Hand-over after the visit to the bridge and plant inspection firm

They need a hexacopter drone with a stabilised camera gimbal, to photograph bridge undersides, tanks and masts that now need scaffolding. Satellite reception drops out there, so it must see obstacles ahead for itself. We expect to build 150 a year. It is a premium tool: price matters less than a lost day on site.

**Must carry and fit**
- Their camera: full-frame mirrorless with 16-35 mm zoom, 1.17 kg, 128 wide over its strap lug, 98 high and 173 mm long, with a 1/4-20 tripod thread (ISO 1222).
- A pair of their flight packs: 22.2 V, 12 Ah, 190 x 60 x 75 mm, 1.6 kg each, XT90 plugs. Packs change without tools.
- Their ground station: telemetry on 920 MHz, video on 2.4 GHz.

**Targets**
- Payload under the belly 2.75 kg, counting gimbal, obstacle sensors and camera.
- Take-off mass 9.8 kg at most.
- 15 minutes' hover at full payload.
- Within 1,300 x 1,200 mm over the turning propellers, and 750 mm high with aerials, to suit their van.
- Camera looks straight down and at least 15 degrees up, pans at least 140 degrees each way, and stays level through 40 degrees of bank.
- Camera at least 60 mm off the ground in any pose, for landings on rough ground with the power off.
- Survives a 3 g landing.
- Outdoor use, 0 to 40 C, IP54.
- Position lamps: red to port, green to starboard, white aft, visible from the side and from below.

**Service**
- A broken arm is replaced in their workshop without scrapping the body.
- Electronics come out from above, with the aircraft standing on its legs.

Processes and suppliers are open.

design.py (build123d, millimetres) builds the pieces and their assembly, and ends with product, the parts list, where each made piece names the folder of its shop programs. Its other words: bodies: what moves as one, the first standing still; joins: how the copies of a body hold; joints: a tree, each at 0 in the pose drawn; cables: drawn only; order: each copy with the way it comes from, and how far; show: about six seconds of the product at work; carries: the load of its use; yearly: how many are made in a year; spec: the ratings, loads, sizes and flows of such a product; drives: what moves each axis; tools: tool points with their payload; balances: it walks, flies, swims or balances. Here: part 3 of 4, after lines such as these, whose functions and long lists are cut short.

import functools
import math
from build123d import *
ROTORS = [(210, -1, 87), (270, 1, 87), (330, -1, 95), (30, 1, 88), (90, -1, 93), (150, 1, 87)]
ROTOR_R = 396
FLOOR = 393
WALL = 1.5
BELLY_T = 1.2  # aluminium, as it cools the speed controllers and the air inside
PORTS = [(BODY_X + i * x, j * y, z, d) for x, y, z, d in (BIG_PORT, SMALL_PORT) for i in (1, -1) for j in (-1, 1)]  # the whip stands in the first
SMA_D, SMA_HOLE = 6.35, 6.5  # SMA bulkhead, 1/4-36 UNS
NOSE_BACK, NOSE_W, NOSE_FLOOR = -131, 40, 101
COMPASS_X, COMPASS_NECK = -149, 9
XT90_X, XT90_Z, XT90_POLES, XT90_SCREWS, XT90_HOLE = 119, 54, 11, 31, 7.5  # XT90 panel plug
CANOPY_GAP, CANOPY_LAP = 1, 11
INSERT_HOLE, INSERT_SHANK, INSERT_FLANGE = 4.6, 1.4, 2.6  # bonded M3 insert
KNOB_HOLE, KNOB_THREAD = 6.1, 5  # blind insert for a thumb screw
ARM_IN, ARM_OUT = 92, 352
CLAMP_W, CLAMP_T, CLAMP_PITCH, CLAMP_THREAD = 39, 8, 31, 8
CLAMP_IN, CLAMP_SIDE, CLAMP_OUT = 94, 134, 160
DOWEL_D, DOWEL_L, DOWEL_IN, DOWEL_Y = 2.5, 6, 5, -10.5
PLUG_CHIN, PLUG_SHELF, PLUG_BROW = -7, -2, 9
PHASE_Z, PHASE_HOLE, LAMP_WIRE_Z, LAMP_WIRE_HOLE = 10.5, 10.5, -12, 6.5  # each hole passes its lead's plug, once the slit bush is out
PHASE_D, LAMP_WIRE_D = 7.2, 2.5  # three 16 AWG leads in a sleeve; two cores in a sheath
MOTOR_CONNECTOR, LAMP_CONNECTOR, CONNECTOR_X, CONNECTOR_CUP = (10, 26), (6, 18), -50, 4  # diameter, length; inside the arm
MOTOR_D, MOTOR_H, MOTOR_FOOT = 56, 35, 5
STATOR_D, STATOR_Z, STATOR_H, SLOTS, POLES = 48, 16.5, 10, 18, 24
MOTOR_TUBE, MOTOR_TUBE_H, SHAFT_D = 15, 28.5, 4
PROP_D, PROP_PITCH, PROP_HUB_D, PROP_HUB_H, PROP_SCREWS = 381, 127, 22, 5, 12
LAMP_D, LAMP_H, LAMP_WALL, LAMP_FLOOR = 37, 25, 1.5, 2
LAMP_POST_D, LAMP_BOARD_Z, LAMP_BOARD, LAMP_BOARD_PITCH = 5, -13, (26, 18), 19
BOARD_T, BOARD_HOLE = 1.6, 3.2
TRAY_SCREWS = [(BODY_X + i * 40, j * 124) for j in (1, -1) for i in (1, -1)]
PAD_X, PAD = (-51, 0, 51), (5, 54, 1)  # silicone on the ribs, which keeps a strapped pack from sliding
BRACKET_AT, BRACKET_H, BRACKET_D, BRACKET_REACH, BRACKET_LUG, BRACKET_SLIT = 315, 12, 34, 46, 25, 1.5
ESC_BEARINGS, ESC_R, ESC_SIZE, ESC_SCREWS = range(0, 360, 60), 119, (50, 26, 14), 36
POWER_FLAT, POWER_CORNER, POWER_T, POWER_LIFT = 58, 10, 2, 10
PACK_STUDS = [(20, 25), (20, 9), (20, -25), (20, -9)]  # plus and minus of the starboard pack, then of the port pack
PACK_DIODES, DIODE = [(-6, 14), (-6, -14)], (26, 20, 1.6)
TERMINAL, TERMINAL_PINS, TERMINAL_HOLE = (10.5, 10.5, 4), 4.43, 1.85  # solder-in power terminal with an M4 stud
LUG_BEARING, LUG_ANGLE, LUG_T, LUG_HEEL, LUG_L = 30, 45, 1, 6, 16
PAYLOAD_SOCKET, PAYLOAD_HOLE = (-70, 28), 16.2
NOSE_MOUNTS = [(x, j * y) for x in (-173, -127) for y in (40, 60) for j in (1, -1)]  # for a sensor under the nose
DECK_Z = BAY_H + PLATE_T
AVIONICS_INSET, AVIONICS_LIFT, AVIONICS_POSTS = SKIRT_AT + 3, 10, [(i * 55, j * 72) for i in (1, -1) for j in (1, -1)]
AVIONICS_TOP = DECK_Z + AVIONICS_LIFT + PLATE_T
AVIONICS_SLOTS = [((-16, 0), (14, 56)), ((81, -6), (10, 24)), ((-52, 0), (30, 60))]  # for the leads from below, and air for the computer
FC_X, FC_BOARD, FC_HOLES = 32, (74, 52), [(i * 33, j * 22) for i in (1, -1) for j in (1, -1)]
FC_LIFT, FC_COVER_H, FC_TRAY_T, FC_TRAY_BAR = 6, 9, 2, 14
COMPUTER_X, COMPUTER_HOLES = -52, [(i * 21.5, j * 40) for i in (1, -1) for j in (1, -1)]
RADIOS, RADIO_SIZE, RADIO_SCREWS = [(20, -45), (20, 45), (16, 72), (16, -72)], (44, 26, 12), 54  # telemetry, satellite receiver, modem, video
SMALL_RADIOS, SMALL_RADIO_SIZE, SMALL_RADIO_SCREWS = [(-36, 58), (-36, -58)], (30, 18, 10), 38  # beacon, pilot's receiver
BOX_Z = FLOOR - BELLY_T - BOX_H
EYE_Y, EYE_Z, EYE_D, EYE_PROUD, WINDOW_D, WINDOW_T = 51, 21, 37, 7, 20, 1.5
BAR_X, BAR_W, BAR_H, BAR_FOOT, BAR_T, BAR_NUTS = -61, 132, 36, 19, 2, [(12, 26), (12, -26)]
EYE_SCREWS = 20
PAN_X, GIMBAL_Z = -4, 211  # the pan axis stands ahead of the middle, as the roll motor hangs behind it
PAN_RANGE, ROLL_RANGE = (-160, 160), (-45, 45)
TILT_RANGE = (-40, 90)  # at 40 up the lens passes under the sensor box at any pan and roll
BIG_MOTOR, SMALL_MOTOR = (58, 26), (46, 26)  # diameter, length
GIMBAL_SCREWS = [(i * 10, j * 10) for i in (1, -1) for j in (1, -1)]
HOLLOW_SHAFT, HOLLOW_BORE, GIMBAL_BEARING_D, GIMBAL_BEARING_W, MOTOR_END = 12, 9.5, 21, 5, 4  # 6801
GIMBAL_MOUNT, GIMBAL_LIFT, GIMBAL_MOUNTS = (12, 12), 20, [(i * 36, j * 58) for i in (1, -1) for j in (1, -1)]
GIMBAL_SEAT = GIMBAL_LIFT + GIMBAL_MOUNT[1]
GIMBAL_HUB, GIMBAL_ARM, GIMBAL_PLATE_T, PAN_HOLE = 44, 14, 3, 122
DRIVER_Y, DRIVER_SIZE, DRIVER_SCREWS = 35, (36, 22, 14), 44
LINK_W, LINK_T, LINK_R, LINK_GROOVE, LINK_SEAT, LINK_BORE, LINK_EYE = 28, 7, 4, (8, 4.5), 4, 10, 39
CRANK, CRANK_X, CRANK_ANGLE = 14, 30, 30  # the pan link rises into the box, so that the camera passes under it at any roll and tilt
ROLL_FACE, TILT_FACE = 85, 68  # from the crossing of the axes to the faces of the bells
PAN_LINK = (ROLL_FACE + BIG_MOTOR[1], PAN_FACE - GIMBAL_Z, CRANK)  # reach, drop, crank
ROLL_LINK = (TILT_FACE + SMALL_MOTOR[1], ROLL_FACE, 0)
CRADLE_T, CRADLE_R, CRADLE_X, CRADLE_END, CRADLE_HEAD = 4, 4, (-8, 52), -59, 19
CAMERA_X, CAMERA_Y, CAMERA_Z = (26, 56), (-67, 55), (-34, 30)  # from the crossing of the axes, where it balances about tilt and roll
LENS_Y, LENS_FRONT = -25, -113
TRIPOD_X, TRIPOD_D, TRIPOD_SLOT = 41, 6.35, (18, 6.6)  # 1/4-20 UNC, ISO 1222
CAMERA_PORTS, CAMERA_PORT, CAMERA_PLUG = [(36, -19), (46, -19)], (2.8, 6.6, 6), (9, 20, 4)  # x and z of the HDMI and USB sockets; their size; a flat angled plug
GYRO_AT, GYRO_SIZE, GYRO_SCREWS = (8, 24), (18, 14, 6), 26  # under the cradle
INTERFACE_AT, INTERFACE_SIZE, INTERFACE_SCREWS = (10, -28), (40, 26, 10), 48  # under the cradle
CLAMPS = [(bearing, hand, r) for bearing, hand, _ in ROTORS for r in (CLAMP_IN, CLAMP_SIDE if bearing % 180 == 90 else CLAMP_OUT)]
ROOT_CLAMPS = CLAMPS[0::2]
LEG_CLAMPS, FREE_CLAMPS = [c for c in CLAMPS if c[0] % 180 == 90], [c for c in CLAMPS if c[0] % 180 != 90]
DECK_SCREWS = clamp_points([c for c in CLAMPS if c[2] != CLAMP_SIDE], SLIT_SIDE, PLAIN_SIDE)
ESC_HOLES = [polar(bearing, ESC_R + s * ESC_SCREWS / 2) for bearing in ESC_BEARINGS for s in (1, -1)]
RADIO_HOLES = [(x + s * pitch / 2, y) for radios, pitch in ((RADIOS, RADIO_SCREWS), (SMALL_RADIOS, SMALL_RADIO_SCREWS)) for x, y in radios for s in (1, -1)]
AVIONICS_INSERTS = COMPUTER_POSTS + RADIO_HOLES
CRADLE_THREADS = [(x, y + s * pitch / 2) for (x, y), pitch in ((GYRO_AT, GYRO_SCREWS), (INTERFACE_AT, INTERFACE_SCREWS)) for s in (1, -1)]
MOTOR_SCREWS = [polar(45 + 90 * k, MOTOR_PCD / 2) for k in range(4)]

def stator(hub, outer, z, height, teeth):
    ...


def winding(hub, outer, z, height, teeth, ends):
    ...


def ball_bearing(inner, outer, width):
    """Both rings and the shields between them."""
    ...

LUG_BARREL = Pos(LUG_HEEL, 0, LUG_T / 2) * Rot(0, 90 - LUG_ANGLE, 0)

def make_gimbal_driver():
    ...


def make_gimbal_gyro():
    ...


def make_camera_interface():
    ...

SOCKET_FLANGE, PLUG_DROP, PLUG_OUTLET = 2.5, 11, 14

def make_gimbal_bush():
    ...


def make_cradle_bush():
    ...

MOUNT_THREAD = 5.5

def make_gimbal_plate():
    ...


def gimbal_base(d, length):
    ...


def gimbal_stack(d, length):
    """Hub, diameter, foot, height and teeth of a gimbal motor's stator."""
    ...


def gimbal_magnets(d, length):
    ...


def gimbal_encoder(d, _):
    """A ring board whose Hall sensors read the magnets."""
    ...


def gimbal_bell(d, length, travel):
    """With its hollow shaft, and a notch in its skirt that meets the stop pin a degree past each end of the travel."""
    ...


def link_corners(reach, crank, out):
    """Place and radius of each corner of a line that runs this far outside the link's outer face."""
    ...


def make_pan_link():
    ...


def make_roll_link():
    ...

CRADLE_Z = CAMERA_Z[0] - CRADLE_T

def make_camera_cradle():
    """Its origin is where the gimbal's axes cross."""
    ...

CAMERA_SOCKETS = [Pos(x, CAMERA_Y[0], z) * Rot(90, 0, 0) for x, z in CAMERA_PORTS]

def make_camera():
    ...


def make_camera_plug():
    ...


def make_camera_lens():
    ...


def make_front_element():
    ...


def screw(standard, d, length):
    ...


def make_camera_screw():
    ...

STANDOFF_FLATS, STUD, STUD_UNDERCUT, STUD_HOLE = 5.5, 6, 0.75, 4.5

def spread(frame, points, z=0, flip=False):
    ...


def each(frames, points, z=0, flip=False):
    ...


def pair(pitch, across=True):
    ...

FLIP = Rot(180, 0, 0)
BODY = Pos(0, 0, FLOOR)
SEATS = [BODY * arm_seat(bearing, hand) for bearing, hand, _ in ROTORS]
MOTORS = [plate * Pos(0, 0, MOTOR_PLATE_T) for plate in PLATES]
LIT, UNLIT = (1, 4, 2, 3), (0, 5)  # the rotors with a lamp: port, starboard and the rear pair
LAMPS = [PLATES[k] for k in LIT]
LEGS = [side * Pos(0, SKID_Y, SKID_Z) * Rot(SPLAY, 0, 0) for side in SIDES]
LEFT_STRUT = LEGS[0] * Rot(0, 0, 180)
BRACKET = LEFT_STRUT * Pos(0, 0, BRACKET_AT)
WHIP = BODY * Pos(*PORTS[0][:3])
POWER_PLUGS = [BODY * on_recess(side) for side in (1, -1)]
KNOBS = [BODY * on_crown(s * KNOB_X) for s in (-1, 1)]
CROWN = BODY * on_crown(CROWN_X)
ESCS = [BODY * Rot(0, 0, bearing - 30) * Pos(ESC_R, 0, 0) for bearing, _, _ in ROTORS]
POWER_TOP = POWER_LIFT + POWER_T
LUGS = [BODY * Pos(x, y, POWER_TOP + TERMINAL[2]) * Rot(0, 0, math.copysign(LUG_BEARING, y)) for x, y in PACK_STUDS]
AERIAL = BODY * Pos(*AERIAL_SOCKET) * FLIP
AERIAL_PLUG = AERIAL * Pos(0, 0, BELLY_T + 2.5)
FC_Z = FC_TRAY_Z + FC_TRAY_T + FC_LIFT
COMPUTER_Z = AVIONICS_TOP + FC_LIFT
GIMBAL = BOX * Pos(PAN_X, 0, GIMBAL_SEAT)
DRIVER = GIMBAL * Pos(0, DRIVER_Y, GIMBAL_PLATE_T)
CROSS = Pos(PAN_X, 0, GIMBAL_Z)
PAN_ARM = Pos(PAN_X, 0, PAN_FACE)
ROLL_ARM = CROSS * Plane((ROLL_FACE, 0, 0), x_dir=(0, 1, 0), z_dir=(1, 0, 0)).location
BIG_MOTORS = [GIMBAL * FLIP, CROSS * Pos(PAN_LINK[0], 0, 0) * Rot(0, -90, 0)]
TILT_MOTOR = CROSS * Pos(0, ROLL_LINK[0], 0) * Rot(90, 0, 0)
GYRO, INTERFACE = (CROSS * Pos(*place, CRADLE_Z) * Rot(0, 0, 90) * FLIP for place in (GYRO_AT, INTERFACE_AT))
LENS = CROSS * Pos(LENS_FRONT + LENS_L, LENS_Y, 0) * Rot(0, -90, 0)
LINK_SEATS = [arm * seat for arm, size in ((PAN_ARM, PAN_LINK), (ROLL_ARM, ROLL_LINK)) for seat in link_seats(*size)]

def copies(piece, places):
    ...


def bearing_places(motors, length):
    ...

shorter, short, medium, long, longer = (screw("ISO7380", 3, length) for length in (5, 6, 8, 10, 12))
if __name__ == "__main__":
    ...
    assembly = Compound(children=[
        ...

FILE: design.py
        GIMBAL * make_gimbal_plate(),  # Gimbal plate-1
        GIMBAL * Pos(0, 0, GIMBAL_PLATE_T) * make_gimbal_bush(),  # Gimbal bush-1
        *copies(medium, spread(GIMBAL, GIMBAL_MOUNTS, GIMBAL_PLATE_T)),  # Gimbal plate screw
        DRIVER * make_gimbal_driver(),  # Gimbal driver-1
        *copies(short, spread(DRIVER, pair(DRIVER_SCREWS, False), 2)),  # Driver screw
        *copies(screw("ISO7380", 2.5, 6), spread(GIMBAL, GIMBAL_SCREWS, GIMBAL_PLATE_T)),  # Pan motor screw, thread lock
        *copies(gimbal_base(*BIG_MOTOR), BIG_MOTORS),  # Gimbal motor base
        *copies(stator(*gimbal_stack(*BIG_MOTOR)), BIG_MOTORS),  # Gimbal motor stator
        *copies(winding(*gimbal_stack(*BIG_MOTOR), 1), BIG_MOTORS),  # Gimbal motor winding
        *copies(gimbal_encoder(*BIG_MOTOR), BIG_MOTORS),  # Gimbal motor encoder
        *copies(ball_bearing(HOLLOW_SHAFT, GIMBAL_BEARING_D, GIMBAL_BEARING_W), bearing_places(BIG_MOTORS, BIG_MOTOR[1])),  # Gimbal motor bearing
        *copies(gimbal_magnets(*BIG_MOTOR), BIG_MOTORS),  # Gimbal motor magnets
        BIG_MOTORS[0] * gimbal_bell(*BIG_MOTOR, PAN_RANGE),  # Pan motor bell-1
        BIG_MOTORS[1] * gimbal_bell(*BIG_MOTOR, ROLL_RANGE),  # Roll motor bell-1
        TILT_MOTOR * gimbal_base(*SMALL_MOTOR),  # Tilt motor base-1
        TILT_MOTOR * stator(*gimbal_stack(*SMALL_MOTOR)),  # Tilt motor stator-1
        TILT_MOTOR * winding(*gimbal_stack(*SMALL_MOTOR), 1),  # Tilt motor winding-1
        TILT_MOTOR * gimbal_encoder(*SMALL_MOTOR),  # Tilt motor encoder-1
        *copies(ball_bearing(HOLLOW_SHAFT, GIMBAL_BEARING_D, GIMBAL_BEARING_W), bearing_places([TILT_MOTOR], SMALL_MOTOR[1])),  # Tilt motor bearing
        TILT_MOTOR * gimbal_magnets(*SMALL_MOTOR),  # Tilt motor magnets-1
        TILT_MOTOR * gimbal_bell(*SMALL_MOTOR, TILT_RANGE),  # Tilt motor bell-1
        PAN_ARM * make_pan_link(),  # Pan link-1
        ROLL_ARM * make_roll_link(),  # Roll link-1
        *copies(screw("ISO4762", 2.5, 8), each(LINK_SEATS, GIMBAL_SCREWS, LINK_SEAT - LINK_T)),  # Link screw, thread lock
        CROSS * make_camera_cradle(),  # Camera cradle-1
        *copies(screw("ISO7380", 2.5, 8), spread(TILT_MOTOR, GIMBAL_SCREWS, SMALL_MOTOR[1] + CRADLE_T)),  # Cradle screw, thread lock
        CROSS * Pos(0, TILT_FACE - CRADLE_T, 0) * Rot(90, 0, 0) * make_cradle_bush(),  # Cradle bush-1
        GYRO * make_gimbal_gyro(),  # Gimbal gyro-1
        INTERFACE * make_camera_interface(),  # Camera interface-1
        *copies(shorter, spread(CROSS, CRADLE_THREADS, CRADLE_Z - 2, True)),  # Cradle unit screw
        CROSS * make_camera(),  # Camera-1
        CROSS * CAMERA_SOCKETS[0] * make_camera_plug(),  # Video plug-1
        CROSS * CAMERA_SOCKETS[1] * make_camera_plug(),  # Control plug-1
        LENS * make_camera_lens(),  # Camera lens-1
        LENS * make_front_element(),  # Front element-1
        CROSS * Pos(TRIPOD_X, LENS_Y, CRADLE_Z) * FLIP * make_camera_screw(),  # Camera screw-1
    ])


# ---- The product

def named(piece, first, last=None):
    return [f"{piece}-{k}" for k in range(first, (last or first) + 1)]


def nth(piece, k, count=1):
    """The copies of a piece that belong to the k-th unit."""
    return named(piece, k * count + 1, (k + 1) * count)


def point(frame, *p):
    return [round(v, 3) for v in (frame * Pos(*p)).position]


def way(frame, *d):
    return [round(v, 5) for v in ((frame * Pos(*d)).position - frame.position).normalized()]


def thread(d, pitch, start, end, male=False):
    return {"male": male, "d": d, "pitch": pitch, "from": list(start), "to": list(end)}


def tapped(points, z0, z1, d=3):
    return [thread(d, {2.5: 0.45, 3: 0.5}[d], (x, y, z0), (x, y, z1)) for x, y in points]


def made(material, finish):
    return {"material": material, "finish": finish}


def bought(name, material, finish, grams, threads=None, **more):
    return {"bought": name, "material": material, "finish": finish, "grams": grams, **({"threads": threads} if threads else {}), **more}


def standard(name, finish="stainless steel"):
    return {"bought": name, "finish": finish}


CARBON, BLACK, ANODISED, NYLON = "#15171c paint", "#18191c plastic", "black anodised", "#1c1d20 plastic"
SHELL = made("PC", CARBON)
LAMINATE = made("phenolic laminate", CARBON)
CARBON_TUBE = made("carbon fibre", CARBON)
ALUMINIUM, SHEET, PRINTED, BOARD = made("aluminium 6061-T6", ANODISED), made("aluminium 5052-H32", ANODISED), made("PA12", NYLON), made("FR4", "green")

DOUBLERS = [f"{place} doubler" for place in ("Front left", "Left", "Rear left", "Rear right", "Right", "Front right")]
MADE = {
    "Belly plate": SHEET, "Body shell": SHELL, "Canopy": SHELL, "Canopy skirt": PRINTED, "Deck": LAMINATE, "Avionics tray": LAMINATE, "Battery tray": LAMINATE, "Tray post": ALUMINIUM,
    **{name: made("aluminium 6061-T6", "anodised aluminium") for name in ("Clockwise root clamp", "Anticlockwise root clamp", "Outer clamp")},
    "Arm": LAMINATE, **{name: made("PA12", CARBON) for name in DOUBLERS},
    "Arm plug": ALUMINIUM, "Motor plate": ALUMINIUM, "Propeller washer": made("aluminium 5052-H32", "anodised aluminium"),
    "Lamp base": PRINTED, "Hooded lamp base": PRINTED, "Lamp lens": made("PC", "clear"), "Lamp diffuser": made("PA12", "white plastic"), "Red lamp board": BOARD, "Green lamp board": BOARD, "White lamp board": BOARD,
    "Leg wedge": ALUMINIUM, "Leg socket": ALUMINIUM, "Strut": CARBON_TUBE, "Strut foot": ALUMINIUM, "Skid": CARBON_TUBE, "Skid core": ALUMINIUM,
    "Antenna bracket": PRINTED, "Power board": BOARD,
    "Controller tray": made("stainless steel 304", "stainless steel"), "Flight controller board": BOARD, "Controller cover": PRINTED,
    "Payload post": ALUMINIUM, "Payload plate": LAMINATE, "Sensor shroud": made("PA12", "#24272d plastic"), "Stereo bar": SHEET,
    "Gimbal plate": ALUMINIUM, "Pan link": ALUMINIUM, "Roll link": ALUMINIUM, "Camera cradle": SHEET,
}

ROTOR_MOTOR = "brushless outrunner motor 4810, 400 KV, 22.2 V 700 W, shaft 4"
PAN_MOTOR = "brushless gimbal motor 5214 with hollow shaft and magnetic encoder, encapsulated to IP54, 12 V 8 W, 0.3 N m"
SMALL_GIMBAL_MOTOR = "brushless gimbal motor 4014 with hollow shaft and magnetic encoder, encapsulated to IP54, 12 V 5 W, 0.15 N m"
FULL_FRAME = "full-frame mirrorless camera with 16-35 mm zoom lens, 5 W"
COMPUTER = "embedded vision computer with heat sink and fan, 12 V 10 W"
BONDED_INSERT = bought("bonded flanged insert M3", "stainless steel", "stainless steel", 0.6, tapped([(0, 0)], INSERT_SHANK, -INSERT_FLANGE))


def gimbal_motor(prefix, name, base, iron, copper, poles):
    return {f"{prefix} base": bought(name, "aluminium", ANODISED, base, tapped(GIMBAL_SCREWS, 0, MOTOR_END, 2.5)),
            f"{prefix} stator": bought(name, "silicon steel", "grey steel", iron),
            f"{prefix} winding": bought(name, "copper", "copper", copper),
            f"{prefix} encoder": bought(name, "FR4", "green", 1.5),
            f"{prefix} bearing": bought(name, "bearing steel", "steel", 6),
            f"{prefix} magnets": bought(name, "neodymium", "nickel", poles)}


def motor_bell(name, length, grams):
    return bought(name, "aluminium and steel", ANODISED, grams, tapped(GIMBAL_SCREWS, length, length - MOTOR_END, 2.5))


def male_standoff(length, grams):
    return bought(f"male-female hexagon standoff M3 x {length} + {STUD}, 5.5 across flats, brass", "brass", "brass", grams, [thread(3, 0.5, (0, 0, -STUD_UNDERCUT), (0, 0, -STUD), True)] + tapped([(0, 0)], length, length - STUD_HOLE))


def standoff(length, grams):
    return bought(f"hexagon standoff M3 x {length}, female-female, 5.5 across flats, brass", "brass", "brass", grams, tapped([(0, 0)], 0, length / 2) + tapped([(0, 0)], length, length / 2))


# Screws at the rotors, legs and gimbal joints have liquid thread lock. As that would crack the shell and the radios' cases,
# the other machine screws have a lock nut or a nylon patch on the thread, which their standard names leave out
BOUGHT = {
    **{name: standard("ISO7380 M3x5") for name in ("Computer screw", "Cradle unit screw")},
    **{name: standard("ISO7380 M3x6") for name in ("Blanking screw", "Speed controller screw", "Power board screw", "Avionics screw", "Module screw", "Stereo screw", "Driver screw")},
    **{name: standard("ISO7380 M3x8") for name in ("Belly screw", "Deck screw", "Lamp screw, thread lock", "Post screw", "Gimbal plate screw")},
    **{name: standard("ISO7380 M3x10") for name in ("Motor screw, thread lock", "Plug screw")},
    **{name: standard("ISO7380 M3x12") for name in ("Tongue screw, thread lock", "Propeller screw, thread lock", "Tray screw")},
    "Pinch screw": standard("ISO7380 M3x20"), "Wedge pinch screw, thread lock": standard("ISO4762 M3x25"), "Clamp dowel": standard(f"ISO2338 {DOWEL_D}x{DOWEL_L}"), "Payload screw": standard("ISO10642 M3x8"),
    "Wedge screw, thread lock": standard("ISO4762 M3x14"), "Cover screw": standard("ISO4762 M3x14"), "Bracket screw": standard("ISO4762 M3x20"), "Leg screw, thread lock": standard("ISO4762 M4x10"),
    "Pan motor screw, thread lock": standard("ISO7380 M2.5x6"), "Cradle screw, thread lock": standard("ISO7380 M2.5x8"), "Link screw, thread lock": standard("ISO4762 M2.5x8"), "Lamp board screw": standard("TAPPING 2.2x6.5"),
    "Bracket nut": standard("ISO10511 M3"), "Plug nut": standard("ISO10511 M3"), "Lug nut": standard("ISO10511 M4"),
    "Shroud insert": standard("INSERT M3x6", "brass"), "Clinch nut": standard("CLINCH M3"), "Belly nut": standard("CLINCH M3"),
    "Shell insert": bought("bonded flanged insert M3, blind", "stainless steel", "stainless steel", 1.5, tapped([(0, 0)], WALL + CANOPY_GAP, -KNOB_THREAD)),
    "Deck insert": BONDED_INSERT, "Avionics insert": BONDED_INSERT,
    "Thumb screw": bought("knurled thumb screw M3 x 8, head 8", "stainless steel", "stainless steel", 2, [thread(3, 0.5, (0, 0, 0), (0, 0, -8), True)]),
    "Camera screw": bought("camera screw 1/4-20 x 9", "stainless steel", "stainless steel", 5, [thread(TRIPOD_D, 1.27, (0, 0, -1), (0, 0, -9), True)]),
    "Power standoff": standoff(POWER_LIFT, 1.8), "Gimbal standoff": standoff(GIMBAL_LIFT, 3.5),
    "Standoff": male_standoff(FC_LIFT, 1.4), "Avionics standoff": male_standoff(AVIONICS_LIFT, 2.3),
    "Hatch seal": bought("self-adhesive EPDM sponge strip 6 x 4", "foam", "black rubber", 4),
    "Grip pad": bought("self-adhesive silicone strip 5 x 1, cut to 54", "silicone", "black rubber", 0.3),
    "Phase bush": bought("slit rubber cable sleeve, bore 7.2, for a 10.5 mm hole", "rubber EPDM", "black rubber", 0.35),
    "Lamp wire bush": bought("slit rubber cable sleeve, bore 2.5, for a 6.5 mm hole", "rubber EPDM", "black rubber", 0.45),
    "Lens bush": bought("short rubber cable sleeve, bore 2.5, for a 4 mm hole", "rubber EPDM", "black rubber", 0.03),
    "Arm stopper": bought("rubber stopper for a 6.5 mm hole", "rubber EPDM", "black rubber", 0.5),
    **{name: bought(f"flanged rubber cable bush for a 10 mm hole, {length} long", "rubber EPDM", "black rubber", 0.2) for name, length in (("Gimbal bush", GIMBAL_PLATE_T), ("Cradle bush", CRADLE_T))},
    "Port plug": bought("rubber blanking plug for a 6.5 mm hole, head 14", "rubber EPDM", "black rubber", 0.5),
    "Skid cap": bought("rubber tube end plug for tube dia. 28 x 1.5", "rubber EPDM", "black rubber", 5),
    "Breather": bought("open breather plug M12 x 1.5 with dust gauze", "PA6", BLACK, 2, [thread(12, 1.5, (0, 0, 0), (0, 0, -9), True)]),
    "Breather nut": bought("lock nut M12 x 1.5 for glands", "PA6", BLACK, 1, [thread(12, 1.5, (0, 0, 0), (0, 0, 4))]),
    "Damper ball": bought("hollow silicone damper ball 14 x 12, 30 Shore A, 0.6 N/mm, for 7 mm holes", "silicone", "#3b6ea8 rubber", 0.8),
    "Gimbal mount": bought("silicone vibration mount 12 x 12 M3, stud and tapped hole", "silicone", "#3b6ea8 rubber", 3,
                           [thread(3, 0.5, (0, 0, 0), (0, 0, -STUD), True)] + tapped([(0, 0)], GIMBAL_MOUNT[1], GIMBAL_MOUNT[1] - MOUNT_THREAD)),
    "Pack terminal": bought("solder-in power terminal with stud M4, nine pins, 85 A", "brass", "tin", 5, [thread(4, 0.7, (0, 0, TERMINAL[2]), (0, 0, TERMINAL[2] + 8), True)]),
    "Pack diode": bought("solder-in ideal-diode module 40 V, 100 A", "FR4", "green", 5),
    "Pack lug": bought("crimp cable lug M4, angled 45 degrees, 6 mm2, with heat-shrink sleeve", "copper", "tin", 2),
    "Motor connector": bought("keyed round plug and socket, three poles, 3 mm gold contacts, 35 A", "PA6", "#e0a02c plastic", 4),
    "Lamp connector": bought("keyed round plug and socket, two poles, 2 A", "PA6", BLACK, 1),
    "Payload socket": bought("sealed circular panel socket M16 x 1, 24 ways, 3 A", "PA6", BLACK, 8, [thread(16, 1, (0, 0, 0), (0, 0, 8), True), thread(14, 1, (0, 0, -SOCKET_FLANGE), (0, 0, -SOCKET_FLANGE - 6), True)]),
    "Payload nut": bought("panel nut M16 x 1", "PA6", BLACK, 0.5, [thread(16, 1, (0, 0, 0), (0, 0, 3))]),
    "Payload plug": bought("sealed circular plug, angled, 24 ways, 3 A, with coupling ring", "PA6", BLACK, 8, [thread(14, 1, (0, 0, 0), (0, 0, -6.5))]),
    "Motor base": bought(ROTOR_MOTOR, "aluminium 7075", "#c98a26 paint", 24, tapped(MOTOR_SCREWS, 0, MOTOR_FOOT)),
    "Motor stator": bought(ROTOR_MOTOR, "silicon steel", "grey steel", 45),
    "Motor winding": bought(ROTOR_MOTOR, "copper", "copper", 32),
    "Motor bearing": bought(ROTOR_MOTOR, "bearing steel", "steel", 1.7),
    "Motor bell": bought(ROTOR_MOTOR, "aluminium and steel", ANODISED, 32, tapped(pair(PROP_SCREWS), MOTOR_H, MOTOR_TUBE_H + 0.8)),
    "Motor magnets": bought(ROTOR_MOTOR, "neodymium", "nickel", 22),
    "Motor shaft": bought(ROTOR_MOTOR, "stainless steel", "steel", 4),
    "Motor circlip": bought(ROTOR_MOTOR, "stainless steel", "steel", 0.05),
    "Clockwise propeller": bought("carbon propeller 15 x 5, clockwise", "carbon fibre", "#23272e paint", 23),
    "Anticlockwise propeller": bought("carbon propeller 15 x 5, anticlockwise", "carbon fibre", "#23272e paint", 23),
    "Speed controller": bought("brushless speed controller 40 A, 22.2 V, in a finned case", "aluminium", ANODISED, 34, tapped(pair(ESC_SCREWS, False), 0, 6)),
    "Power plug": bought("XT90 panel plug, 90 A, for a 22.2 V 12 Ah pack", "PA6", "#e0a02c plastic", 12),
    "Antenna socket": bought("SMA bulkhead socket", "brass", "gold", 4, [thread(SMA_D, 0.706, (0, 0, 0), (0, 0, 10), True)]),
    "Socket nut": bought("SMA bulkhead nut 1/4-36", "brass", "gold", 0.5, [thread(SMA_D, 0.706, (0, 0, 0), (0, 0, 2))]),
    "Aerial plug": bought("SMA plug for 1.4 mm coaxial lead", "brass", "gold", 2.5, [thread(SMA_D, 0.706, (0, 0, 0), (0, 0, 7))]),
    "Socket cap": bought("SMA dust cap on a strap", "rubber EPDM", "black rubber", 0.4),
    "Whip antenna": bought("whip antenna 920 MHz, SMA", "TPU", BLACK, 14, [thread(SMA_D, 0.706, (0, 0, 0), (0, 0, 6.5))]),
    "Leg antenna": bought("hinged dipole antenna 2.4 GHz, SMA", "TPU", BLACK, 10, [thread(SMA_D, 0.706, (0, 0, 0), (0, 0, 10.5))]),
    "Satellite antenna": bought("satellite antenna, through-hole mount M10 x 1", "ASA", BLACK, 18, [thread(10, 1, (0, 0, 0), (0, 0, -10), True)]),
    "Antenna seal": bought("EPDM foam washer 10.5 x 28 x 1.5", "foam", "black rubber", 0.3),
    "Antenna nut": bought("panel nut M10 x 1", "PA6", BLACK, 0.5, [thread(10, 1, (0, 0, 0), (0, 0, 3))]),
    "Compass": bought("compass module, sealed, 5 V 0.1 W", "ASA", "#2c3038 plastic", 10),
    "Vision computer": bought(COMPUTER, "FR4", "#1f4d2e plastic", 75),
    "Computer heat sink": bought(COMPUTER, "aluminium", ANODISED, 60),
    "Computer fan": bought(COMPUTER, "PBT-GF30", BLACK, 8),
    "Telemetry radio": bought("telemetry radio 920 MHz, 5 V 1 W", "ABS", "#b9bdc2 plastic", 20),
    "Satellite receiver": bought("satellite receiver, 5 V 0.5 W", "ABS", "#2d4f86 plastic", 18),
    "Cellular modem": bought("cellular modem with built-in antenna, 5 V 2 W", "ABS", "#e6e6e6 plastic", 22),
    "Video radio": bought("video radio 2.4 GHz, 5 V 3 W", "ABS", "#9c2a22 plastic", 24),
    "Identification beacon": bought("remote identification beacon, 5 V 0.3 W", "ABS", "#e6e6e6 plastic", 14),
    "Pilot receiver": bought("radio-control receiver 2.4 GHz with built-in antennas, 5 V 0.3 W", "ABS", BLACK, 7),
    "Stereo camera": bought("global-shutter camera module with M12 lens, sealed to IP54, 5 V 1 W", "aluminium", ANODISED, 22, tapped(pair(EYE_SCREWS), 0, 5)),
    "Window": bought("glass window 20 x 1.5", "glass", "clear", 1.2),
    "Gimbal driver": bought("three-axis gimbal controller, sealed to IP54, 12 V 3 A", "ABS", "#b9bdc2 plastic", 20),
    "Gimbal gyro": bought("inertial sensor for a gimbal controller, sealed, 5 V 0.1 W", "ABS", BLACK, 3),
    "Camera interface": bought("camera interface with HDMI video encoder, shutter control and USB supply, sealed, 12 V 2.5 W", "aluminium", ANODISED, 22),
    "Video plug": bought("micro HDMI plug, flat, angled", "PVC", BLACK, 1.5), "Control plug": bought("USB plug, flat, angled", "PVC", BLACK, 1.5),
    **gimbal_motor("Gimbal motor", PAN_MOTOR, 22, 44, 30, 15), **gimbal_motor("Tilt motor", SMALL_GIMBAL_MOTOR, 15, 27, 18, 11),
    "Pan motor bell": motor_bell(PAN_MOTOR, BIG_MOTOR[1], 36), "Roll motor bell": motor_bell(PAN_MOTOR, BIG_MOTOR[1], 36), "Tilt motor bell": motor_bell(SMALL_GIMBAL_MOTOR, SMALL_MOTOR[1], 26),
    "Camera": bought(FULL_FRAME, "magnesium alloy", "#1b1c20 paint", 650, [thread(TRIPOD_D, 1.27, (TRIPOD_X, LENS_Y, CAMERA_Z[0]), (TRIPOD_X, LENS_Y, CAMERA_Z[0] + 6.5))]),
    "Camera lens": bought(FULL_FRAME, "aluminium and glass", "#141518 paint", 480),
    "Front element": bought(FULL_FRAME, "glass", "#22302f plastic", 38),
}

HANDS = ["Clockwise" if hand < 0 else "Anticlockwise" for _, hand, _ in ROTORS]
PROPELLERS = [f"{hand} propeller-{k // 2 + 1}" for k, hand in enumerate(HANDS)]
CLAMP_NAMES = [name for k, hand in enumerate(HANDS) for name in (f"{hand} root clamp-{k // 2 + 1}", f"Outer clamp-{k + 1}")]
LAMP_BASES = ["Lamp base-1", "Lamp base-2", "Hooded lamp base-1", "Hooded lamp base-2"]
LAMP_BOARD_NAMES = ["Red lamp board-1", "Green lamp board-1", "White lamp board-1", "White lamp board-2"]
STRUTS = named("Strut", 1, 2)
RADIO_NAMES = ["Telemetry radio-1", "Satellite receiver-1", "Cellular modem-1", "Video radio-1", "Identification beacon-1", "Pilot receiver-1"]


def fixed_part(prefix, k, *more):
    return [f"{prefix} {part}-{k + 1}" for part in ("base", "stator", "winding", *more)] + nth(f"{prefix} bearing", k, 2)


def rotor_part(k):
    return [f"Motor {part}-{k + 1}" for part in ("bell", "magnets", "shaft", "circlip")]


GIMBAL_STATORS = [fixed_part("Gimbal motor", 0, "encoder"), fixed_part("Gimbal motor", 1, "encoder"), fixed_part("Tilt motor", 0, "encoder")]
GIMBAL_ROTORS = [["Pan motor bell-1", "Gimbal motor magnets-1"], ["Roll motor bell-1", "Gimbal motor magnets-2"], ["Tilt motor bell-1", "Tilt motor magnets-1"]]
CAMERA_PARTS = ["Camera-1", "Camera lens-1", "Front element-1"]
CRADLE_UNITS, CAMERA_PLUGS = ["Gimbal gyro-1", "Camera interface-1"], ["Video plug-1", "Control plug-1"]

BODIES = {
    "airframe": ["Belly plate-1"],
    **{f"rotor {k + 1}": rotor_part(k) + [PROPELLERS[k], f"Propeller washer-{k + 1}"] + nth("Propeller screw, thread lock", k, 2) for k in range(6)},
    "pan": GIMBAL_ROTORS[0] + ["Pan link-1"] + named("Link screw, thread lock", 1, 8) + GIMBAL_STATORS[1],
    "roll": GIMBAL_ROTORS[1] + ["Roll link-1"] + named("Link screw, thread lock", 9, 16) + GIMBAL_STATORS[2],
    "camera": GIMBAL_ROTORS[2] + ["Camera cradle-1", "Cradle bush-1", "Camera screw-1"] + named("Cradle screw, thread lock", 1, 4) + CRADLE_UNITS + named("Cradle unit screw", 1, 4) + CAMERA_PARTS + CAMERA_PLUGS,
}

BONDED = [
    ("Body shell-1", "Belly plate-1"),  # set in a bead of elastic adhesive, which takes up the two materials' growth; the bead is not drawn
    *[(fitting, "Body shell-1") for fitting in ("Power plug-1", "Power plug-2", "Antenna socket-1")],  # screwed down on silicone sealant, which closes their holes
    ("Compass-1", "Body shell-1"), ("Hatch seal-1", "Canopy skirt-1"), ("Canopy skirt-1", "Canopy-1"), ("Antenna socket-2", "Antenna bracket-1"),
    *[(insert, "Body shell-1") for insert in named("Shell insert", 1, 2)],
    *[(insert, "Deck-1") for insert in named("Deck insert", 1, len(AVIONICS_POSTS))],
    *[(insert, "Avionics tray-1") for insert in named("Avionics insert", 1, len(AVIONICS_INSERTS))],
    *[(pad, f"Battery tray-{k + 1}") for k in (0, 1) for pad in nth("Grip pad", k, len(PAD_X))],
    *[(f"Arm-{k + 1}", f"Arm plug-{k + 1}") for k in range(6)],
    *[(f"{doubler}-1", other) for k, doubler in enumerate(DOUBLERS) for other in ("Body shell-1", f"Arm-{k + 1}")],  # bedded in sealant, which is cut to change an arm
    *[(f"Lamp lens-{k + 1}", other) for k, base in enumerate(LAMP_BASES) for other in (base, f"Lamp diffuser-{k + 1}")],
    *[bond for k in (1, 2) for bond in ((STRUTS[k - 1], f"Leg socket-{k}"), (STRUTS[k - 1], f"Strut foot-{k}"), (STRUTS[k - 1], f"Skid-{k}"), (f"Strut foot-{k}", f"Skid core-{k}"), (f"Skid core-{k}", f"Skid-{k}"))],
    *[(window, "Sensor shroud-1") for window in named("Window", 1, 2)],
]
WIRE_BUSHES = {**dict(zip(LIT, named("Lamp wire bush", 1, 4))), **dict(zip(UNLIT, named("Arm stopper", 1, 2)))}
PRESSED = [
    ("Gimbal bush-1", "Gimbal plate-1"), ("Cradle bush-1", "Camera cradle-1"),
    *[(sleeve, f"Arm plug-{k + 1}") for k in range(6) for sleeve in (f"Phase bush-{k + 1}", WIRE_BUSHES[k])],
    *zip(named("Lens bush", 1, 4), named("Lamp lens", 1, 4)),
    *[(cap, f"Skid-{k + 1}") for k in (0, 1) for cap in nth("Skid cap", k, 2)],
    *[(insert, "Sensor shroud-1") for insert in named("Shroud insert", 1, 4)],  # set with heat
    *[(clinch, "Stereo bar-1") for clinch in named("Clinch nut", 1, 2)],
    *[(clinch, "Belly plate-1") for clinch in named("Belly nut", 1, len(NOSE_MOUNTS))],
    *zip(named("Clamp dowel", 1, len(CLAMPS)), CLAMP_NAMES),
    *[(plug, "Camera-1") for plug in CAMERA_PLUGS],
]
SNAPPED = [(plug, "Body shell-1") for plug in named("Port plug", 1, len(PORTS) - 1)] + [(ball, tray) for ball in named("Damper ball", 1, 4) for tray in ("Avionics tray-1", "Controller tray-1")]
CLAMPED = [("Antenna bracket-1", "Strut-1")] + [(clamp, f"Arm-{k // 2 + 1}") for k, clamp in enumerate(CLAMP_NAMES)]
SOLDERED = [(piece, "Power board-1") for piece in named("Pack terminal", 1, len(PACK_STUDS)) + named("Pack diode", 1, len(PACK_DIODES))]


def put(names, toward=(0, 0, 1), travel=30):
    return {"put": [names] if isinstance(names, str) else names, "from": list(toward), "travel": travel}


def group(name, first, *steps):
    return {"group": name, "steps": [{"put": [first] if isinstance(first, str) else first}, *steps]}


BELOW = (0, 0, -1)


def arm_steps(k):
    """The arm is pushed home against the root clamp's lip, and its two pinch screws are tightened from below."""
    out, up, down = way(SEATS[k], 1, 0, 0), way(SEATS[k], 0, 0, 1), way(SEATS[k], 0, 0, -1)
    screw_name, clamps = ("Wedge pinch screw, thread lock", LEG_CLAMPS) if ROOT_CLAMPS[k] in LEG_CLAMPS else ("Pinch screw", FREE_CLAMPS)
    connectors = [f"Motor connector-{k + 1}"] + [f"Lamp connector-{n + 1}" for n, lit in enumerate(LIT) if lit == k]
    return [put(f"Arm-{k + 1}", out, 150), put(nth(screw_name, clamps.index(ROOT_CLAMPS[k]) // 2, 2), BELOW), put(f"{DOUBLERS[k]}-1", out, 230),
            put(f"Arm plug-{k + 1}", out), put(connectors, out, 80), put([f"Phase bush-{k + 1}", WIRE_BUSHES[k]], out), put(f"Motor plate-{k + 1}", up), put(nth("Tongue screw, thread lock", k, 4), up),
            put(fixed_part("Motor", k) + rotor_part(k), up), put(nth("Motor screw, thread lock", k, 4), down)]


def lamp_steps(k):
    up, down = way(LAMPS[k], 0, 0, 1), way(LAMPS[k], 0, 0, -1)
    return [group(f"lens {k + 1}", f"Lamp lens-{k + 1}", put(f"Lamp diffuser-{k + 1}", up)),
            group(f"lamp {k + 1}", LAMP_BASES[k], put(LAMP_BOARD_NAMES[k], down), put(nth("Lamp board screw", k, 2), down), put(f"@lens {k + 1}", down, 35), put(f"Lens bush-{k + 1}", way(LAMPS[k], -1, 0, 0), 10)),
            put(f"@lamp {k + 1}", down), put(nth("Lamp screw, thread lock", k, 2), down, 40)]


def leg_steps(k):
    up, down, aft, ahead = (way(LEGS[k], *d) for d in ((0, 0, 1), (0, 0, -1), (1, 0, 0), (-1, 0, 0)))
    caps = nth("Skid cap", k, 2)
    aerial = [put("Antenna bracket-1", up, 80), put("Bracket screw-1", way(BRACKET, 0, -1, 0)), put("Bracket nut-1", way(BRACKET, 0, 1, 0)), put("Antenna socket-2", (1, 0, 0))] if k == 0 else []
    return [group(f"leg {k + 1}", f"Skid-{k + 1}", put(f"Skid core-{k + 1}", aft, 280), put(f"Strut foot-{k + 1}", up), put(STRUTS[k], up, 50), put(caps[0], aft), put(caps[1], ahead), *aerial, put(f"Leg socket-{k + 1}", up, 40)),
            put(f"@leg {k + 1}", down), put(nth("Leg screw, thread lock", k, 4), down, 12)]


def propeller_steps(k):
    up = way(SEATS[k], 0, 0, 1)
    return [put(PROPELLERS[k], up), put(f"Propeller washer-{k + 1}", up), put(nth("Propeller screw, thread lock", k, 2), up)]


def plug_steps(k):
    out, inward = way(POWER_PLUGS[k], 0, 0, 1), way(POWER_PLUGS[k], 0, 0, -1)
    return [put(f"Power plug-{k + 1}", out, 20), put(nth("Plug screw", k, 2), out, 20), put(nth("Plug nut", k, 2), inward, 10)]


ORDER = [
    {"put": ["Belly plate-1"]},
    put(named("Belly nut", 1, 8)), put(named("Blanking screw", 1, 8), BELOW), put(["Breather-1", "Payload socket-1"], BELOW), put(["Breather nut-1", "Payload nut-1", "Antenna socket-3"]), put("Socket nut-2", BELOW),
    *[step for k, clamp in enumerate(CLAMP_NAMES) for step in (group(f"clamp {k + 1}", clamp, put(f"Clamp dowel-{k + 1}", BELOW, 10)), put(f"@clamp {k + 1}"))],
    put(named("Tray post", 1, 4) + named("Power standoff", 1, 3) + named("Speed controller", 1, 6)),
    put(named("Belly screw", 1, len(FREE_CLAMPS + TRAY_SCREWS)) + named("Speed controller screw", 1, len(ESC_HOLES)) + named("Power board screw", 1, 3), BELOW),
    put(named("Leg wedge", 1, 2) + named("Payload post", 1, 4), BELOW), put(named("Wedge screw, thread lock", 1, 4), BELOW), put(named("Post screw", 1, 4)),
    group("power", "Power board-1", put(named("Pack terminal", 1, 4) + named("Pack diode", 1, 2))), put("@power"), put(named("Power board screw", 4, 6)),
    group("deck", "Deck-1", put(named("Deck insert", 1, 4), BELOW)),
    put("@deck"), put(named("Deck screw", 1, len(DECK_SCREWS))), put(named("Avionics standoff", 1, 4)),
    group("shell", "Body shell-1", *[put(f"Shell insert-{k + 1}", way(knob, 0, 0, -1), 10) for k, knob in enumerate(KNOBS)], put(named("Port plug", 1, 7)), put("Compass-1"),
          put("Antenna socket-1", BELOW), put("Socket nut-1"), *plug_steps(0), *plug_steps(1)),
    put("@shell", travel=120),
    *[step for k in range(6) for step in arm_steps(k)],
    put(named("Pack lug", 1, 4), travel=130), put(named("Lug nut", 1, 4), travel=130),
    group("avionics", "Avionics tray-1", put(named("Avionics insert", 1, len(AVIONICS_INSERTS)), BELOW), put(named("Standoff", 5, 8)), put(["Vision computer-1", "Computer heat sink-1", "Computer fan-1"]),
          put(RADIO_NAMES), put(named("Computer screw", 1, 4) + named("Module screw", 1, len(RADIO_HOLES))), put(named("Damper ball", 1, 4)), put("Controller tray-1"), put(named("Standoff", 1, 4)),
          put("Flight controller board-1"), put("Controller cover-1"), put(named("Cover screw", 1, 4))),
    put("@avionics", travel=130), put(named("Avionics screw", 1, 4)),
    *[step for k in range(4) for step in lamp_steps(k)],
    group("gimbal head", "Gimbal plate-1", put("Gimbal bush-1"), put(GIMBAL_STATORS[0] + GIMBAL_ROTORS[0], BELOW), put(named("Pan motor screw, thread lock", 1, 4)), put("Gimbal driver-1"), put(named("Driver screw", 1, 2))),
    group("stereo head", "Stereo bar-1", put(named("Clinch nut", 1, 2)), put(named("Stereo camera", 1, 2), (-1, 0, 0)), put(named("Stereo screw", 1, 4), (1, 0, 0))),
    group("shroud", "Sensor shroud-1", put(named("Shroud insert", 1, 4), BELOW), put(named("Window", 1, 2), (-1, 0, 0))),
    group("sensor box", "Payload plate-1", put(named("Gimbal standoff", 1, 4)), put("@stereo head"), put(named("Payload screw", 9, 14), BELOW), put(named("Gimbal mount", 1, 4)),
          put("@gimbal head"), put(named("Gimbal plate screw", 1, 4)), put("@shroud", travel=70), put(named("Payload screw", 5, 8), BELOW)),
    put(["Payload plug-1", "Aerial plug-1"], BELOW), put("@sensor box", BELOW, 70), put(named("Payload screw", 1, 4), BELOW),
    put("Pan link-1", BELOW), put(named("Link screw, thread lock", 1, 4), BELOW), put(GIMBAL_STATORS[1] + GIMBAL_ROTORS[1], (-1, 0, 0)), put(named("Link screw, thread lock", 5, 8), (1, 0, 0)),
    put("Roll link-1", (-1, 0, 0)), put(named("Link screw, thread lock", 9, 12), (-1, 0, 0)), put(GIMBAL_STATORS[2] + GIMBAL_ROTORS[2], (0, -1, 0)), put(named("Link screw, thread lock", 13, 16), (0, 1, 0)),
    group("cradle", "Camera cradle-1", put(CRADLE_UNITS, BELOW), put(named("Cradle unit screw", 1, 4), BELOW)),
    put("@cradle", (0, -1, 0)), put(named("Cradle screw, thread lock", 1, 4) + ["Cradle bush-1"], (0, -1, 0)),
    {"put": CAMERA_PARTS, "path": [[0, 0, 10], [0, -150, 0]]}, put("Camera screw-1", BELOW), put(CAMERA_PLUGS, (0, -1, 0)),
    *leg_steps(0), *leg_steps(1), put("Leg antenna-1", (1, 0, 0)),
    put(named("Battery tray", 1, 2)), put(named("Tray screw", 1, 4) + named("Grip pad", 1, 2 * len(PAD_X))),
    group("canopy", "Canopy-1", put("Canopy skirt-1", BELOW), put("Hatch seal-1", BELOW), put("Antenna seal-1", way(CROWN, 0, 0, 1)), put("Satellite antenna-1", way(CROWN, 0, 0, 1)), put("Antenna nut-1", way(CROWN, 0, 0, -1))),
    put("@canopy", travel=70), *[put(f"Thumb screw-{k + 1}", way(knob, 0, 0, 1)) for k, knob in enumerate(KNOBS)], put("Socket cap-1"), put("Whip antenna-1"),
    *[step for k in range(6) for step in propeller_steps(k)],
]


def route(frame, *stations, body="airframe"):
    """Stations of a cable, each a point and a direction in one frame."""
    return [[body, point(frame, *s[:3]), way(frame, *s[3:])] for s in stations]


def cable(d, *parts, finish="black rubber"):
    return {"d": d, "finish": finish, "through": [station for part in parts for station in part]}


RED, SIGNAL = "#b3211b rubber", "#8d9299 plastic"
FC_PLUGS = FC_Z + BOARD_T + 2
# Sockets on the power board: the place along each edge of a speed controller's XT60 and of its signal plug, then those that stand on top
XT60_AT, XT60_POLES, XT60_R, THROTTLE_AT, LAMP_SOCKET_R = -3, 7.2, 50, -19, 62
GIMBAL_SOCKET, CONTROLLER_SOCKET, COMPUTER_SOCKET = (-40, 17), (41, 0), (-33, 0)
# Sockets on the flight controller's edges
FC_REAR, FC_FRONT = {"power": -6, "receiver": 12}, {"gimbal": -10, "computer": 0, "compass": 10}
FC_LEFT, FC_RIGHT = {"radio": 6, "pilot": -14}, {"beacon": -14}


def connector_cups(size, z):
    return [(ARM_OUT + CONNECTOR_X + x, 0, z, 1, 0, 0) for x in (CONNECTOR_CUP, size[1] - CONNECTOR_CUP)]


def drive_cables(k):
    esc, seat, end = ESCS[k], SEATS[k], -ESC_SIZE[0] / 2
    edge = POWER_FLAT - ESC_R
    power = [cable(3, route(esc, (end, y, 6, -1, 0, 0), (edge - 2, y, POWER_TOP + 4, -1, 0, 0)), finish=finish) for y, finish in ((XT60_AT + XT60_POLES / 2, RED), (XT60_AT - XT60_POLES / 2, "black rubber"))]
    throttle = cable(2, route(esc, (end, -11, 9, -1, 0, 0), (edge, THROTTLE_AT, POWER_TOP + 2, -1, 0, 0)), finish=SIGNAL)
    inner, outer = connector_cups(MOTOR_CONNECTOR, PHASE_Z)
    phases = cable(PHASE_D, route(esc, (end, 8, 10, -1, 0, 0), (end - 7, 8, 11, -1, 0, 0.25)), route(seat, (69, -19, -1, 0, 1, 0.45), (CLAMP_IN - CLAMP_T / 2, 0, PHASE_Z, 1, 0, 0), inner))
    return [*power, throttle, phases, cable(PHASE_D, route(seat, outer, (ROTOR_R - MOTOR_D / 2 - 1, 0, PHASE_Z, 1, 0, 0)))]


def lamp_cables(k):
    inner, outer = connector_cups(LAMP_CONNECTOR, LAMP_WIRE_Z)
    return [cable(LAMP_WIRE_D, route(BODY * Rot(0, 0, ROTORS[k][0]), (LAMP_SOCKET_R, 0, POWER_TOP + 2, 1, 0, 0)), route(SEATS[k], (ARM_IN - 4, 0, LAMP_WIRE_Z, 1, 0, 0), inner)),
            cable(LAMP_WIRE_D, route(SEATS[k], outer, (ROTOR_R - LAMP_D / 2 + 4, 0, LAMP_WIRE_Z, 1, 0, 0), (ROTOR_R, 0, PLUG_SHELF + LAMP_BOARD_Z + LAMP_WIRE_D / 2, 1, 0, 0)))]


def pack_cable(k):
    """Soldered to the XT90 on the bench; its lug goes onto the power board through the hatch."""
    side, plus = (1, -1)[k // 2], k % 2 == 0
    pole = XT90_POLES / 2 * (-1 if plus else 1)
    between = DECK_Z + AVIONICS_LIFT / 2 - POWER_TOP - TERMINAL[2]
    return cable(5.5, route(POWER_PLUGS[k // 2], (pole, 0, -7, 0, 0, -1)), route(LUGS[k], (78 if plus else 92, 0, between, -1, 0, 0), (48, 0, between, -1, 0, 0)),
                 route(LUGS[k] * LUG_BARREL, (0, 0, LUG_L + 18, 0, 0, -1), (0, 0, LUG_L - 1, 0, 0, -1)), finish=RED if plus else "black rubber")


GIMBAL_LEAD, LEAD_PITCH = 1.8, 1.9
ROLL_LANE, TILT_LANE, GYRO_LANE, CAMERA_LANE = (k * LEAD_PITCH / 2 for k in (1, 3, -1, -3))  # side by side in the pan link


def link_run(arm, size, side, body, to_motor=0):
    """Out of a hollow shaft and along a link's groove, into the next shaft or through the eye to the rim of that motor."""
    reach, drop, crank = size
    deep, lean = 3.2, math.radians(CRANK_ANGLE)
    *step, (back, level) = link_corners(reach, crank, -deep)
    along = [(0, side, 3, 0, 0, -1), (6.2, side, -deep, 1, 0, 0)]
    if step:
        (knee, _), (foot, _) = step
        down = (math.cos(lean), 0, -math.sin(lean))
        along += [(knee - 4, side, -deep, 1, 0, 0), (knee + 4 * down[0], side, 4 * down[2] - deep, *down), (foot - 8 * down[0], side, level - 8 * down[2], *down), (foot + 8, side, level, 1, 0, 0)]
    bend = LINK_R + LINK_T - deep
    along += [(back - bend, side, level, 1, 0, 0), (back, side, level - bend, 0, 0, -1)]
    through_eye = [(back, side, LINK_EYE + 8 - drop, 0, 0, -1), (reach - 2, side, LINK_EYE - 6 - drop, 0, 0, -1), (reach - 2, side, to_motor - drop, 0, 0, -1)]
    end = through_eye if to_motor else [(back, side, 6.2 - drop, 0, 0, -1), (reach - 3, side, -drop, -1, 0, 0)]
    return route(arm, *along, *end, body=body)


def from_driver(x, side):
    return route(GIMBAL, (x, DRIVER_Y - DRIVER_SIZE[1] / 2, 13, 0, -1, 0), (0, side, 2, 0, 0, -1))


def avionics(d, *stations, finish=SIGNAL):
    return cable(d, route(BODY, *stations), finish=finish)


def to_cradle(lane, *stations):
    """Through the roll link and the tilt shaft, down between grip and upright, and round the cradle's front edge."""
    inner, ahead = TILT_FACE - CRADLE_T, CRADLE_X[0] - 3
    down = [(0, inner + 2, lane, 0, -1, 0), (-3, inner - 5, lane - 6, -0.5, 0, -1), (ahead, inner - 6 + lane, CAMERA_Z[0] + 4, 0, 0, -1), (ahead, inner - 18, CRADLE_Z - 4 + lane, 0, -1, 0)]
    return link_run(ROLL_ARM, ROLL_LINK, lane, "roll") + route(CROSS, *down, *stations, body="camera")


def camera_lead(port, y):
    x, z = port
    side, under = CAMERA_Y[0] - CAMERA_PLUG[2] / 2, CRADLE_Z - INTERFACE_SIZE[2] / 2
    return cable(2, route(CROSS, (INTERFACE_AT[0] + INTERFACE_SIZE[1] / 2, y, under, 1, 0, 0), (x, CRADLE_END + 2, under, 0, -1, 0), (x, side, z - CAMERA_PLUG[1] / 2, 0, 0, 1), body="camera"))


def from_socket(dx, dy, y, *stations):
    """Up from the payload socket, over the power board, and through the avionics tray's slot at y."""
    x0, y0 = PAYLOAD_SOCKET
    return avionics(2.5, (x0 + dx, y0 + dy, 8, 0, 0, 1), (x0 + dx + 16, y0 + dy - 6, 35, 1, -0.5, 0.3), (SLOT_X, y, AVIONICS_TOP, 0, 0, 1), *stations)


def from_plug(dx, dz, *stations):
    """Out of the payload plug, with a loop that lets the sensor box down far enough to unplug it."""
    x, y = PAYLOAD_SOCKET
    return route(BODY, (x + dx, y - PLUG_OUTLET, PLUG_LEADS + dz, 0, -1, 0), *stations)


def to_stereo(side):
    return (BAR_X + 12, side * (EYE_Y - 4), EYE_WIRES + 11, 0, side * 0.3, -1), (BAR_X, side * EYE_Y, EYE_WIRES, -1, 0, 0)


def to_small_radio(side, at, radio):
    x, y = radio
    return avionics(3, (FC_X + at, side * FC_SIDE, FC_PLUGS, 0, side, 0), (FC_X + at - 16, side * 44, FC_PLUGS, -1, side * 0.4, 0), (x + 8, y, AVIONICS_TOP + SMALL_RADIO_SIZE[2], 0, 0, -1))


def from_computer(side, radio):
    x, y = radio
    return avionics(3, (COMPUTER_BACK, side * 31, COMPUTER_PLUGS, 1, 0, 0), (-11, side * 48, COMPUTER_PLUGS + 10, 0.2, side, 0.4), (x - 16, y, RADIO_TOP, 0, 0, -1))


FC_BACK, FC_NOSE, FC_SIDE = FC_X + FC_BOARD[0] / 2, FC_X - FC_BOARD[0] / 2, FC_BOARD[1] / 2
RADIO_Z, RADIO_TOP, RADIO_HALF = AVIONICS_TOP + 8, AVIONICS_TOP + RADIO_SIZE[2], RADIO_SIZE[0] / 2
COMPUTER_BACK, COMPUTER_PLUGS = COMPUTER_X + 25, COMPUTER_Z + BOARD_T + 5
(SLOT_X, _), (POWER_SLOT_X, _) = (place for place, _ in AVIONICS_SLOTS[:2])

DRIVER_FRONT, DRIVER_PLUGS = PAN_X - DRIVER_SIZE[0] / 2, BOX_Z - FLOOR + GIMBAL_SEAT + GIMBAL_PLATE_T + 9
EYE_WIRES, PLUG_LEADS = BOX_Z - FLOOR + EYE_Z, -BELLY_T - SOCKET_FLANGE - PLUG_DROP

# 22.2 V from two packs in parallel, each through its own ideal diode on the power board.
#   From it, by XT60 and 14 AWG leads, six 40 A speed controllers; each drives its motor by three 16 AWG phase leads in one sleeve inside the arm, with a connector behind the arm plug.
#   The controllers lose 7 W each in hover, and are screwed on heat paste to the belly plate, which lies in the rotors' wash.
# 12 V, 2 x 2 A, from two converters on the power board: one for the vision computer and the four lamps, one for the payload socket in the belly.
#   The payload plug carries that supply, the flight controller's line to the gimbal driver, the camera's video and the two stereo leads.
#   The driver feeds the pan, roll and tilt motors and their encoders, 15 W in all at most, and reads the gyro under the cradle.
# The camera interface beside the gyro makes the camera's 5 V, works its shutter.
#   These four leads pass the hollow shafts and lie in the links' grooves.
# 5 V, 2 x 2 A, from two converters on the power board: the flight controller, which passes it to compass, satellite receiver, telemetry radio, pilot receiver and beacon,
#   each behind a switch that limits a short to 1 A. The computer's own ports feed its fan, the stereo cameras, the modem and the video radio.
# The flight controller's six throttle lines, its 5 V and the signals of the packs' voltage and currents share the cable to the power board.
# There is no brake and no stop button on board: the pilot arms and cuts the motors by the pilot receiver, a buzzer warns, and pulling both packs isolates the aircraft.
# Each converter has a fuse; the motors' bus has none, as a blown one would drop the aircraft, and the packs bring their anti-spark plugs.
# Phase, lamp and signal cables are sleeves of several cores, drawn without their plugs at the boards and units; silicone keeps them in the links' grooves
CABLES = [
    *[pack_cable(k) for k in range(4)],
    *[lead for k in range(6) for lead in drive_cables(k)],
    *[lead for k in LIT for lead in lamp_cables(k)],
    avionics(4, (*CONTROLLER_SOCKET, POWER_TOP + 4, 0, 0, 1), (60, -3, 36, 1, -0.1, 0.4), (POWER_SLOT_X, FC_REAR["power"], AVIONICS_TOP, 0, 0, 1), (POWER_SLOT_X, FC_REAR["power"], FC_PLUGS - 12, 0, 0, 1), (FC_BACK, FC_REAR["power"], FC_PLUGS, -1, 0, 0)),
    avionics(3, (*COMPUTER_SOCKET, POWER_TOP + 4, 0, 0, 1), (SLOT_X, -8, AVIONICS_TOP, 0, 0, 1), (COMPUTER_BACK, -8, COMPUTER_PLUGS, -1, 0, 0), finish=RED),
    avionics(3, (FC_NOSE, FC_FRONT["computer"], FC_PLUGS, -1, 0, 0), (COMPUTER_BACK, 0, COMPUTER_PLUGS, -1, 0, 0)),
    avionics(3, (FC_NOSE, FC_FRONT["compass"], FC_PLUGS, -1, 0, 0), (-18, 10, FC_PLUGS + 10, -0.4, 0, 1), (-34, 10, FC_PLUGS + 19, -1, 0, 0), (-85, 8, FC_PLUGS + 17, -1, 0, -0.2), (COMPASS_X + 14, 2, 83, -1, -0.2, 0), (COMPASS_X, 0, NOSE_FLOOR - 3, 0, 0, 1)),
    avionics(3, (FC_BACK, FC_REAR["receiver"], FC_PLUGS, 1, 0, 0), (FC_BACK + 13, 28, FC_PLUGS - 5, 0, 1, -0.3), (FC_BACK - 4, RADIOS[1][1], RADIO_Z + 2, -1, 0, -0.2), (RADIOS[1][0] + RADIO_HALF, RADIOS[1][1], RADIO_Z, -1, 0, 0)),
    avionics(3, (FC_X + FC_LEFT["radio"], -FC_SIDE, FC_PLUGS, 0, -1, 0), (RADIOS[0][0] + 16, RADIOS[0][1], RADIO_TOP, 0, 0, -1)),
    to_small_radio(1, FC_RIGHT["beacon"], SMALL_RADIOS[0]), to_small_radio(-1, FC_LEFT["pilot"], SMALL_RADIOS[1]),
    from_computer(1, RADIOS[2]), from_computer(-1, RADIOS[3]),
    cable(2.8, route(BODY, (*RADIOS[1], RADIO_TOP, 0, 0, 1), (0, 25, 112, -0.3, -1, 0.3), (20, -15, 118, 1, 0, 0)), route(CROWN, (0, 0, CANOPY_GAP + WALL - 9, 0, 0, 1))),
    cable(2.8, route(BODY, (RADIOS[0][0] + RADIO_HALF, RADIOS[0][1], RADIO_Z, 1, 0, 0), (105, -60, RADIO_Z + 2, 1, -0.3, 0)), route(WHIP, (0, 0, -WALL - 8, 0, 0, 1))),
    cable(1.4, route(BODY, (RADIOS[3][0] - RADIO_HALF, RADIOS[3][1], RADIO_Z, -1, 0, 0), (SLOT_X + 2, -62, RADIO_Z, 0, 1, 0), (SLOT_X + 2, -32, RADIO_Z, 0, 1, 0), (SLOT_X + 2, -24, AVIONICS_TOP - 1, 0, 0, -1),
                     (-45, -22, 37, -1, 0, -0.1), (-92, -19, 26, -1, -0.1, -0.2)), route(AERIAL, (0, 0, -8, 0, 0, 1))),
    cable(1.4, route(AERIAL_PLUG, (0, 0, 14, 0, 0, 1)), route(BODY, (-104, -48, -27, 0.4, -1, -0.1), (-95, -70, -30, 0.5, -1, -0.3), (-76, -94, -39, 1, -0.6, 0), (-16, -110, -42, 1, -0.3, -0.2)),
          route(LEFT_STRUT, (22, 12, BRACKET_AT + 37, 0.4, -0.5, -1), (27, 0, BRACKET_AT + 14, 0, 0, -1), (BRACKET_REACH - 6, 0, BRACKET_AT, 1, 0, 0))),
    *[from_socket(dx, dy, y, (COMPUTER_BACK, y, COMPUTER_PLUGS, -1, 0, 0)) for dx, dy, y in ((-3, 3, 22), (-3, 0, 16), (0, 3, 10))],
    from_socket(-3, -3, -20, (SLOT_X, -18, FC_PLUGS - 12, 0, 0.2, 1), (FC_NOSE, FC_FRONT["gimbal"], FC_PLUGS, 1, 0, 0)),
    avionics(2.5, (*GIMBAL_SOCKET, POWER_TOP + 4, 0, 0, 1), (-53, 21, 30, -1, 0.3, 0), (PAYLOAD_SOCKET[0] + 3, PAYLOAD_SOCKET[1] - 2, 8, 0, 0, -1), finish=RED),
    cable(2.5, from_plug(-2.5, 1, (-73, -48, -10, 0, -1, 0), (-61, -64, -9, 1, 0, 0), (-49, -52, -13, 0, 1, -0.6), *to_stereo(-1)), finish=SIGNAL),
    cable(2.5, from_plug(2.5, -1, (-67, -14, -17, 0, -1, 0), (-57, -24, -17, 1, 0, 0), (-47, -14, -17, 0, 1, 0), (-49, 34, -17, 0, 1, 0), *to_stereo(1)), finish=SIGNAL),
    cable(3.5, from_plug(0, 2, (-70, -20, -11, 0, -1, 0), (-55, -35, -11, 1, 0, 0), (-40, -20, -12, 0, 1, 0), (-38, 19, DRIVER_PLUGS, 0, 1, 0), (DRIVER_FRONT, DRIVER_Y, DRIVER_PLUGS, 1, 0, 0))),
    cable(GIMBAL_LEAD, route(GIMBAL, (14, DRIVER_Y - DRIVER_SIZE[1] / 2, 13, 0, -1, 0), (BIG_MOTOR[0] / 2 + 7, 3, 6, 0, -0.3, -1), (BIG_MOTOR[0] / 2, 0, -2, -1, 0, 0))),
    cable(GIMBAL_LEAD, from_driver(0, ROLL_LANE), link_run(PAN_ARM, PAN_LINK, ROLL_LANE, "pan", BIG_MOTOR[0] / 2)),
    cable(GIMBAL_LEAD, from_driver(5, TILT_LANE), link_run(PAN_ARM, PAN_LINK, TILT_LANE, "pan"), link_run(ROLL_ARM, ROLL_LINK, 0, "roll", SMALL_MOTOR[0] / 2)),
    cable(GIMBAL_LEAD, from_driver(-5, GYRO_LANE), link_run(PAN_ARM, PAN_LINK, GYRO_LANE, "pan"), to_cradle(LEAD_PITCH, (GYRO_AT[0] - GYRO_SIZE[1] / 2, GYRO_AT[1], CRADLE_Z - 3, 1, 0, 0))),
    cable(GIMBAL_LEAD, from_plug(-0.5, -2.5, (-70, -30, -17, 0, -1, 0), (-54, -44, -16, 1, 0, 0), (-30, -20, -14, 0.6, 1, 0)), route(GIMBAL, (-10, CAMERA_LANE, 12, 1, 0, 0), (0, CAMERA_LANE, 2, 0, 0, -1)),
          link_run(PAN_ARM, PAN_LINK, CAMERA_LANE, "pan"), to_cradle(-LEAD_PITCH, (CRADLE_X[0] - 5, INTERFACE_AT[1] + 12, CRADLE_Z - 6, 0, -1, 0), (INTERFACE_AT[0] - INTERFACE_SIZE[1] / 2, INTERFACE_AT[1], CRADLE_Z - 5, 1, 0, 0))),
    camera_lead(CAMERA_PORTS[0], -44), camera_lead(CAMERA_PORTS[1], -38),
]


def spun(turns):
    return {f"rotor {k + 1}": 720 * turns for k in range(6)}


product = {
    "name": "Hexacopter drone with camera gimbal",
    "yearly": 150,
    "pieces": {**{name: {"folder": name.lower().replace(" ", "_"), **piece} for name, piece in MADE.items()}, **BOUGHT},
    "bodies": BODIES,
    "joins": [[*both, how] for how, pairs in (("glue", BONDED), ("press", PRESSED), ("snap", SNAPPED), ("clamp", CLAMPED), ("solder", SOLDERED)) for both in pairs],
    "joints": [
        *[{"name": f"rotor {k + 1}", "type": "hinge", "on": "airframe", "moves": f"rotor {k + 1}", "at": point(MOTORS[k], 0, 0, STATOR_Z), "axis": way(MOTORS[k], 0, 0, hand)} for k, (_, hand, _) in enumerate(ROTORS)],
        {"name": "pan", "type": "hinge", "on": "airframe", "moves": "pan", "at": point(BIG_MOTORS[0], 0, 0, 8), "axis": [0, 0, 1], "range": PAN_RANGE},
        {"name": "roll", "type": "hinge", "on": "pan", "moves": "roll", "at": point(BIG_MOTORS[1], 0, 0, 8), "axis": [1, 0, 0], "range": ROLL_RANGE},
        {"name": "tilt", "type": "hinge", "on": "roll", "moves": "camera", "at": point(TILT_MOTOR, 0, 0, 8), "axis": [0, -1, 0], "range": TILT_RANGE},
    ],
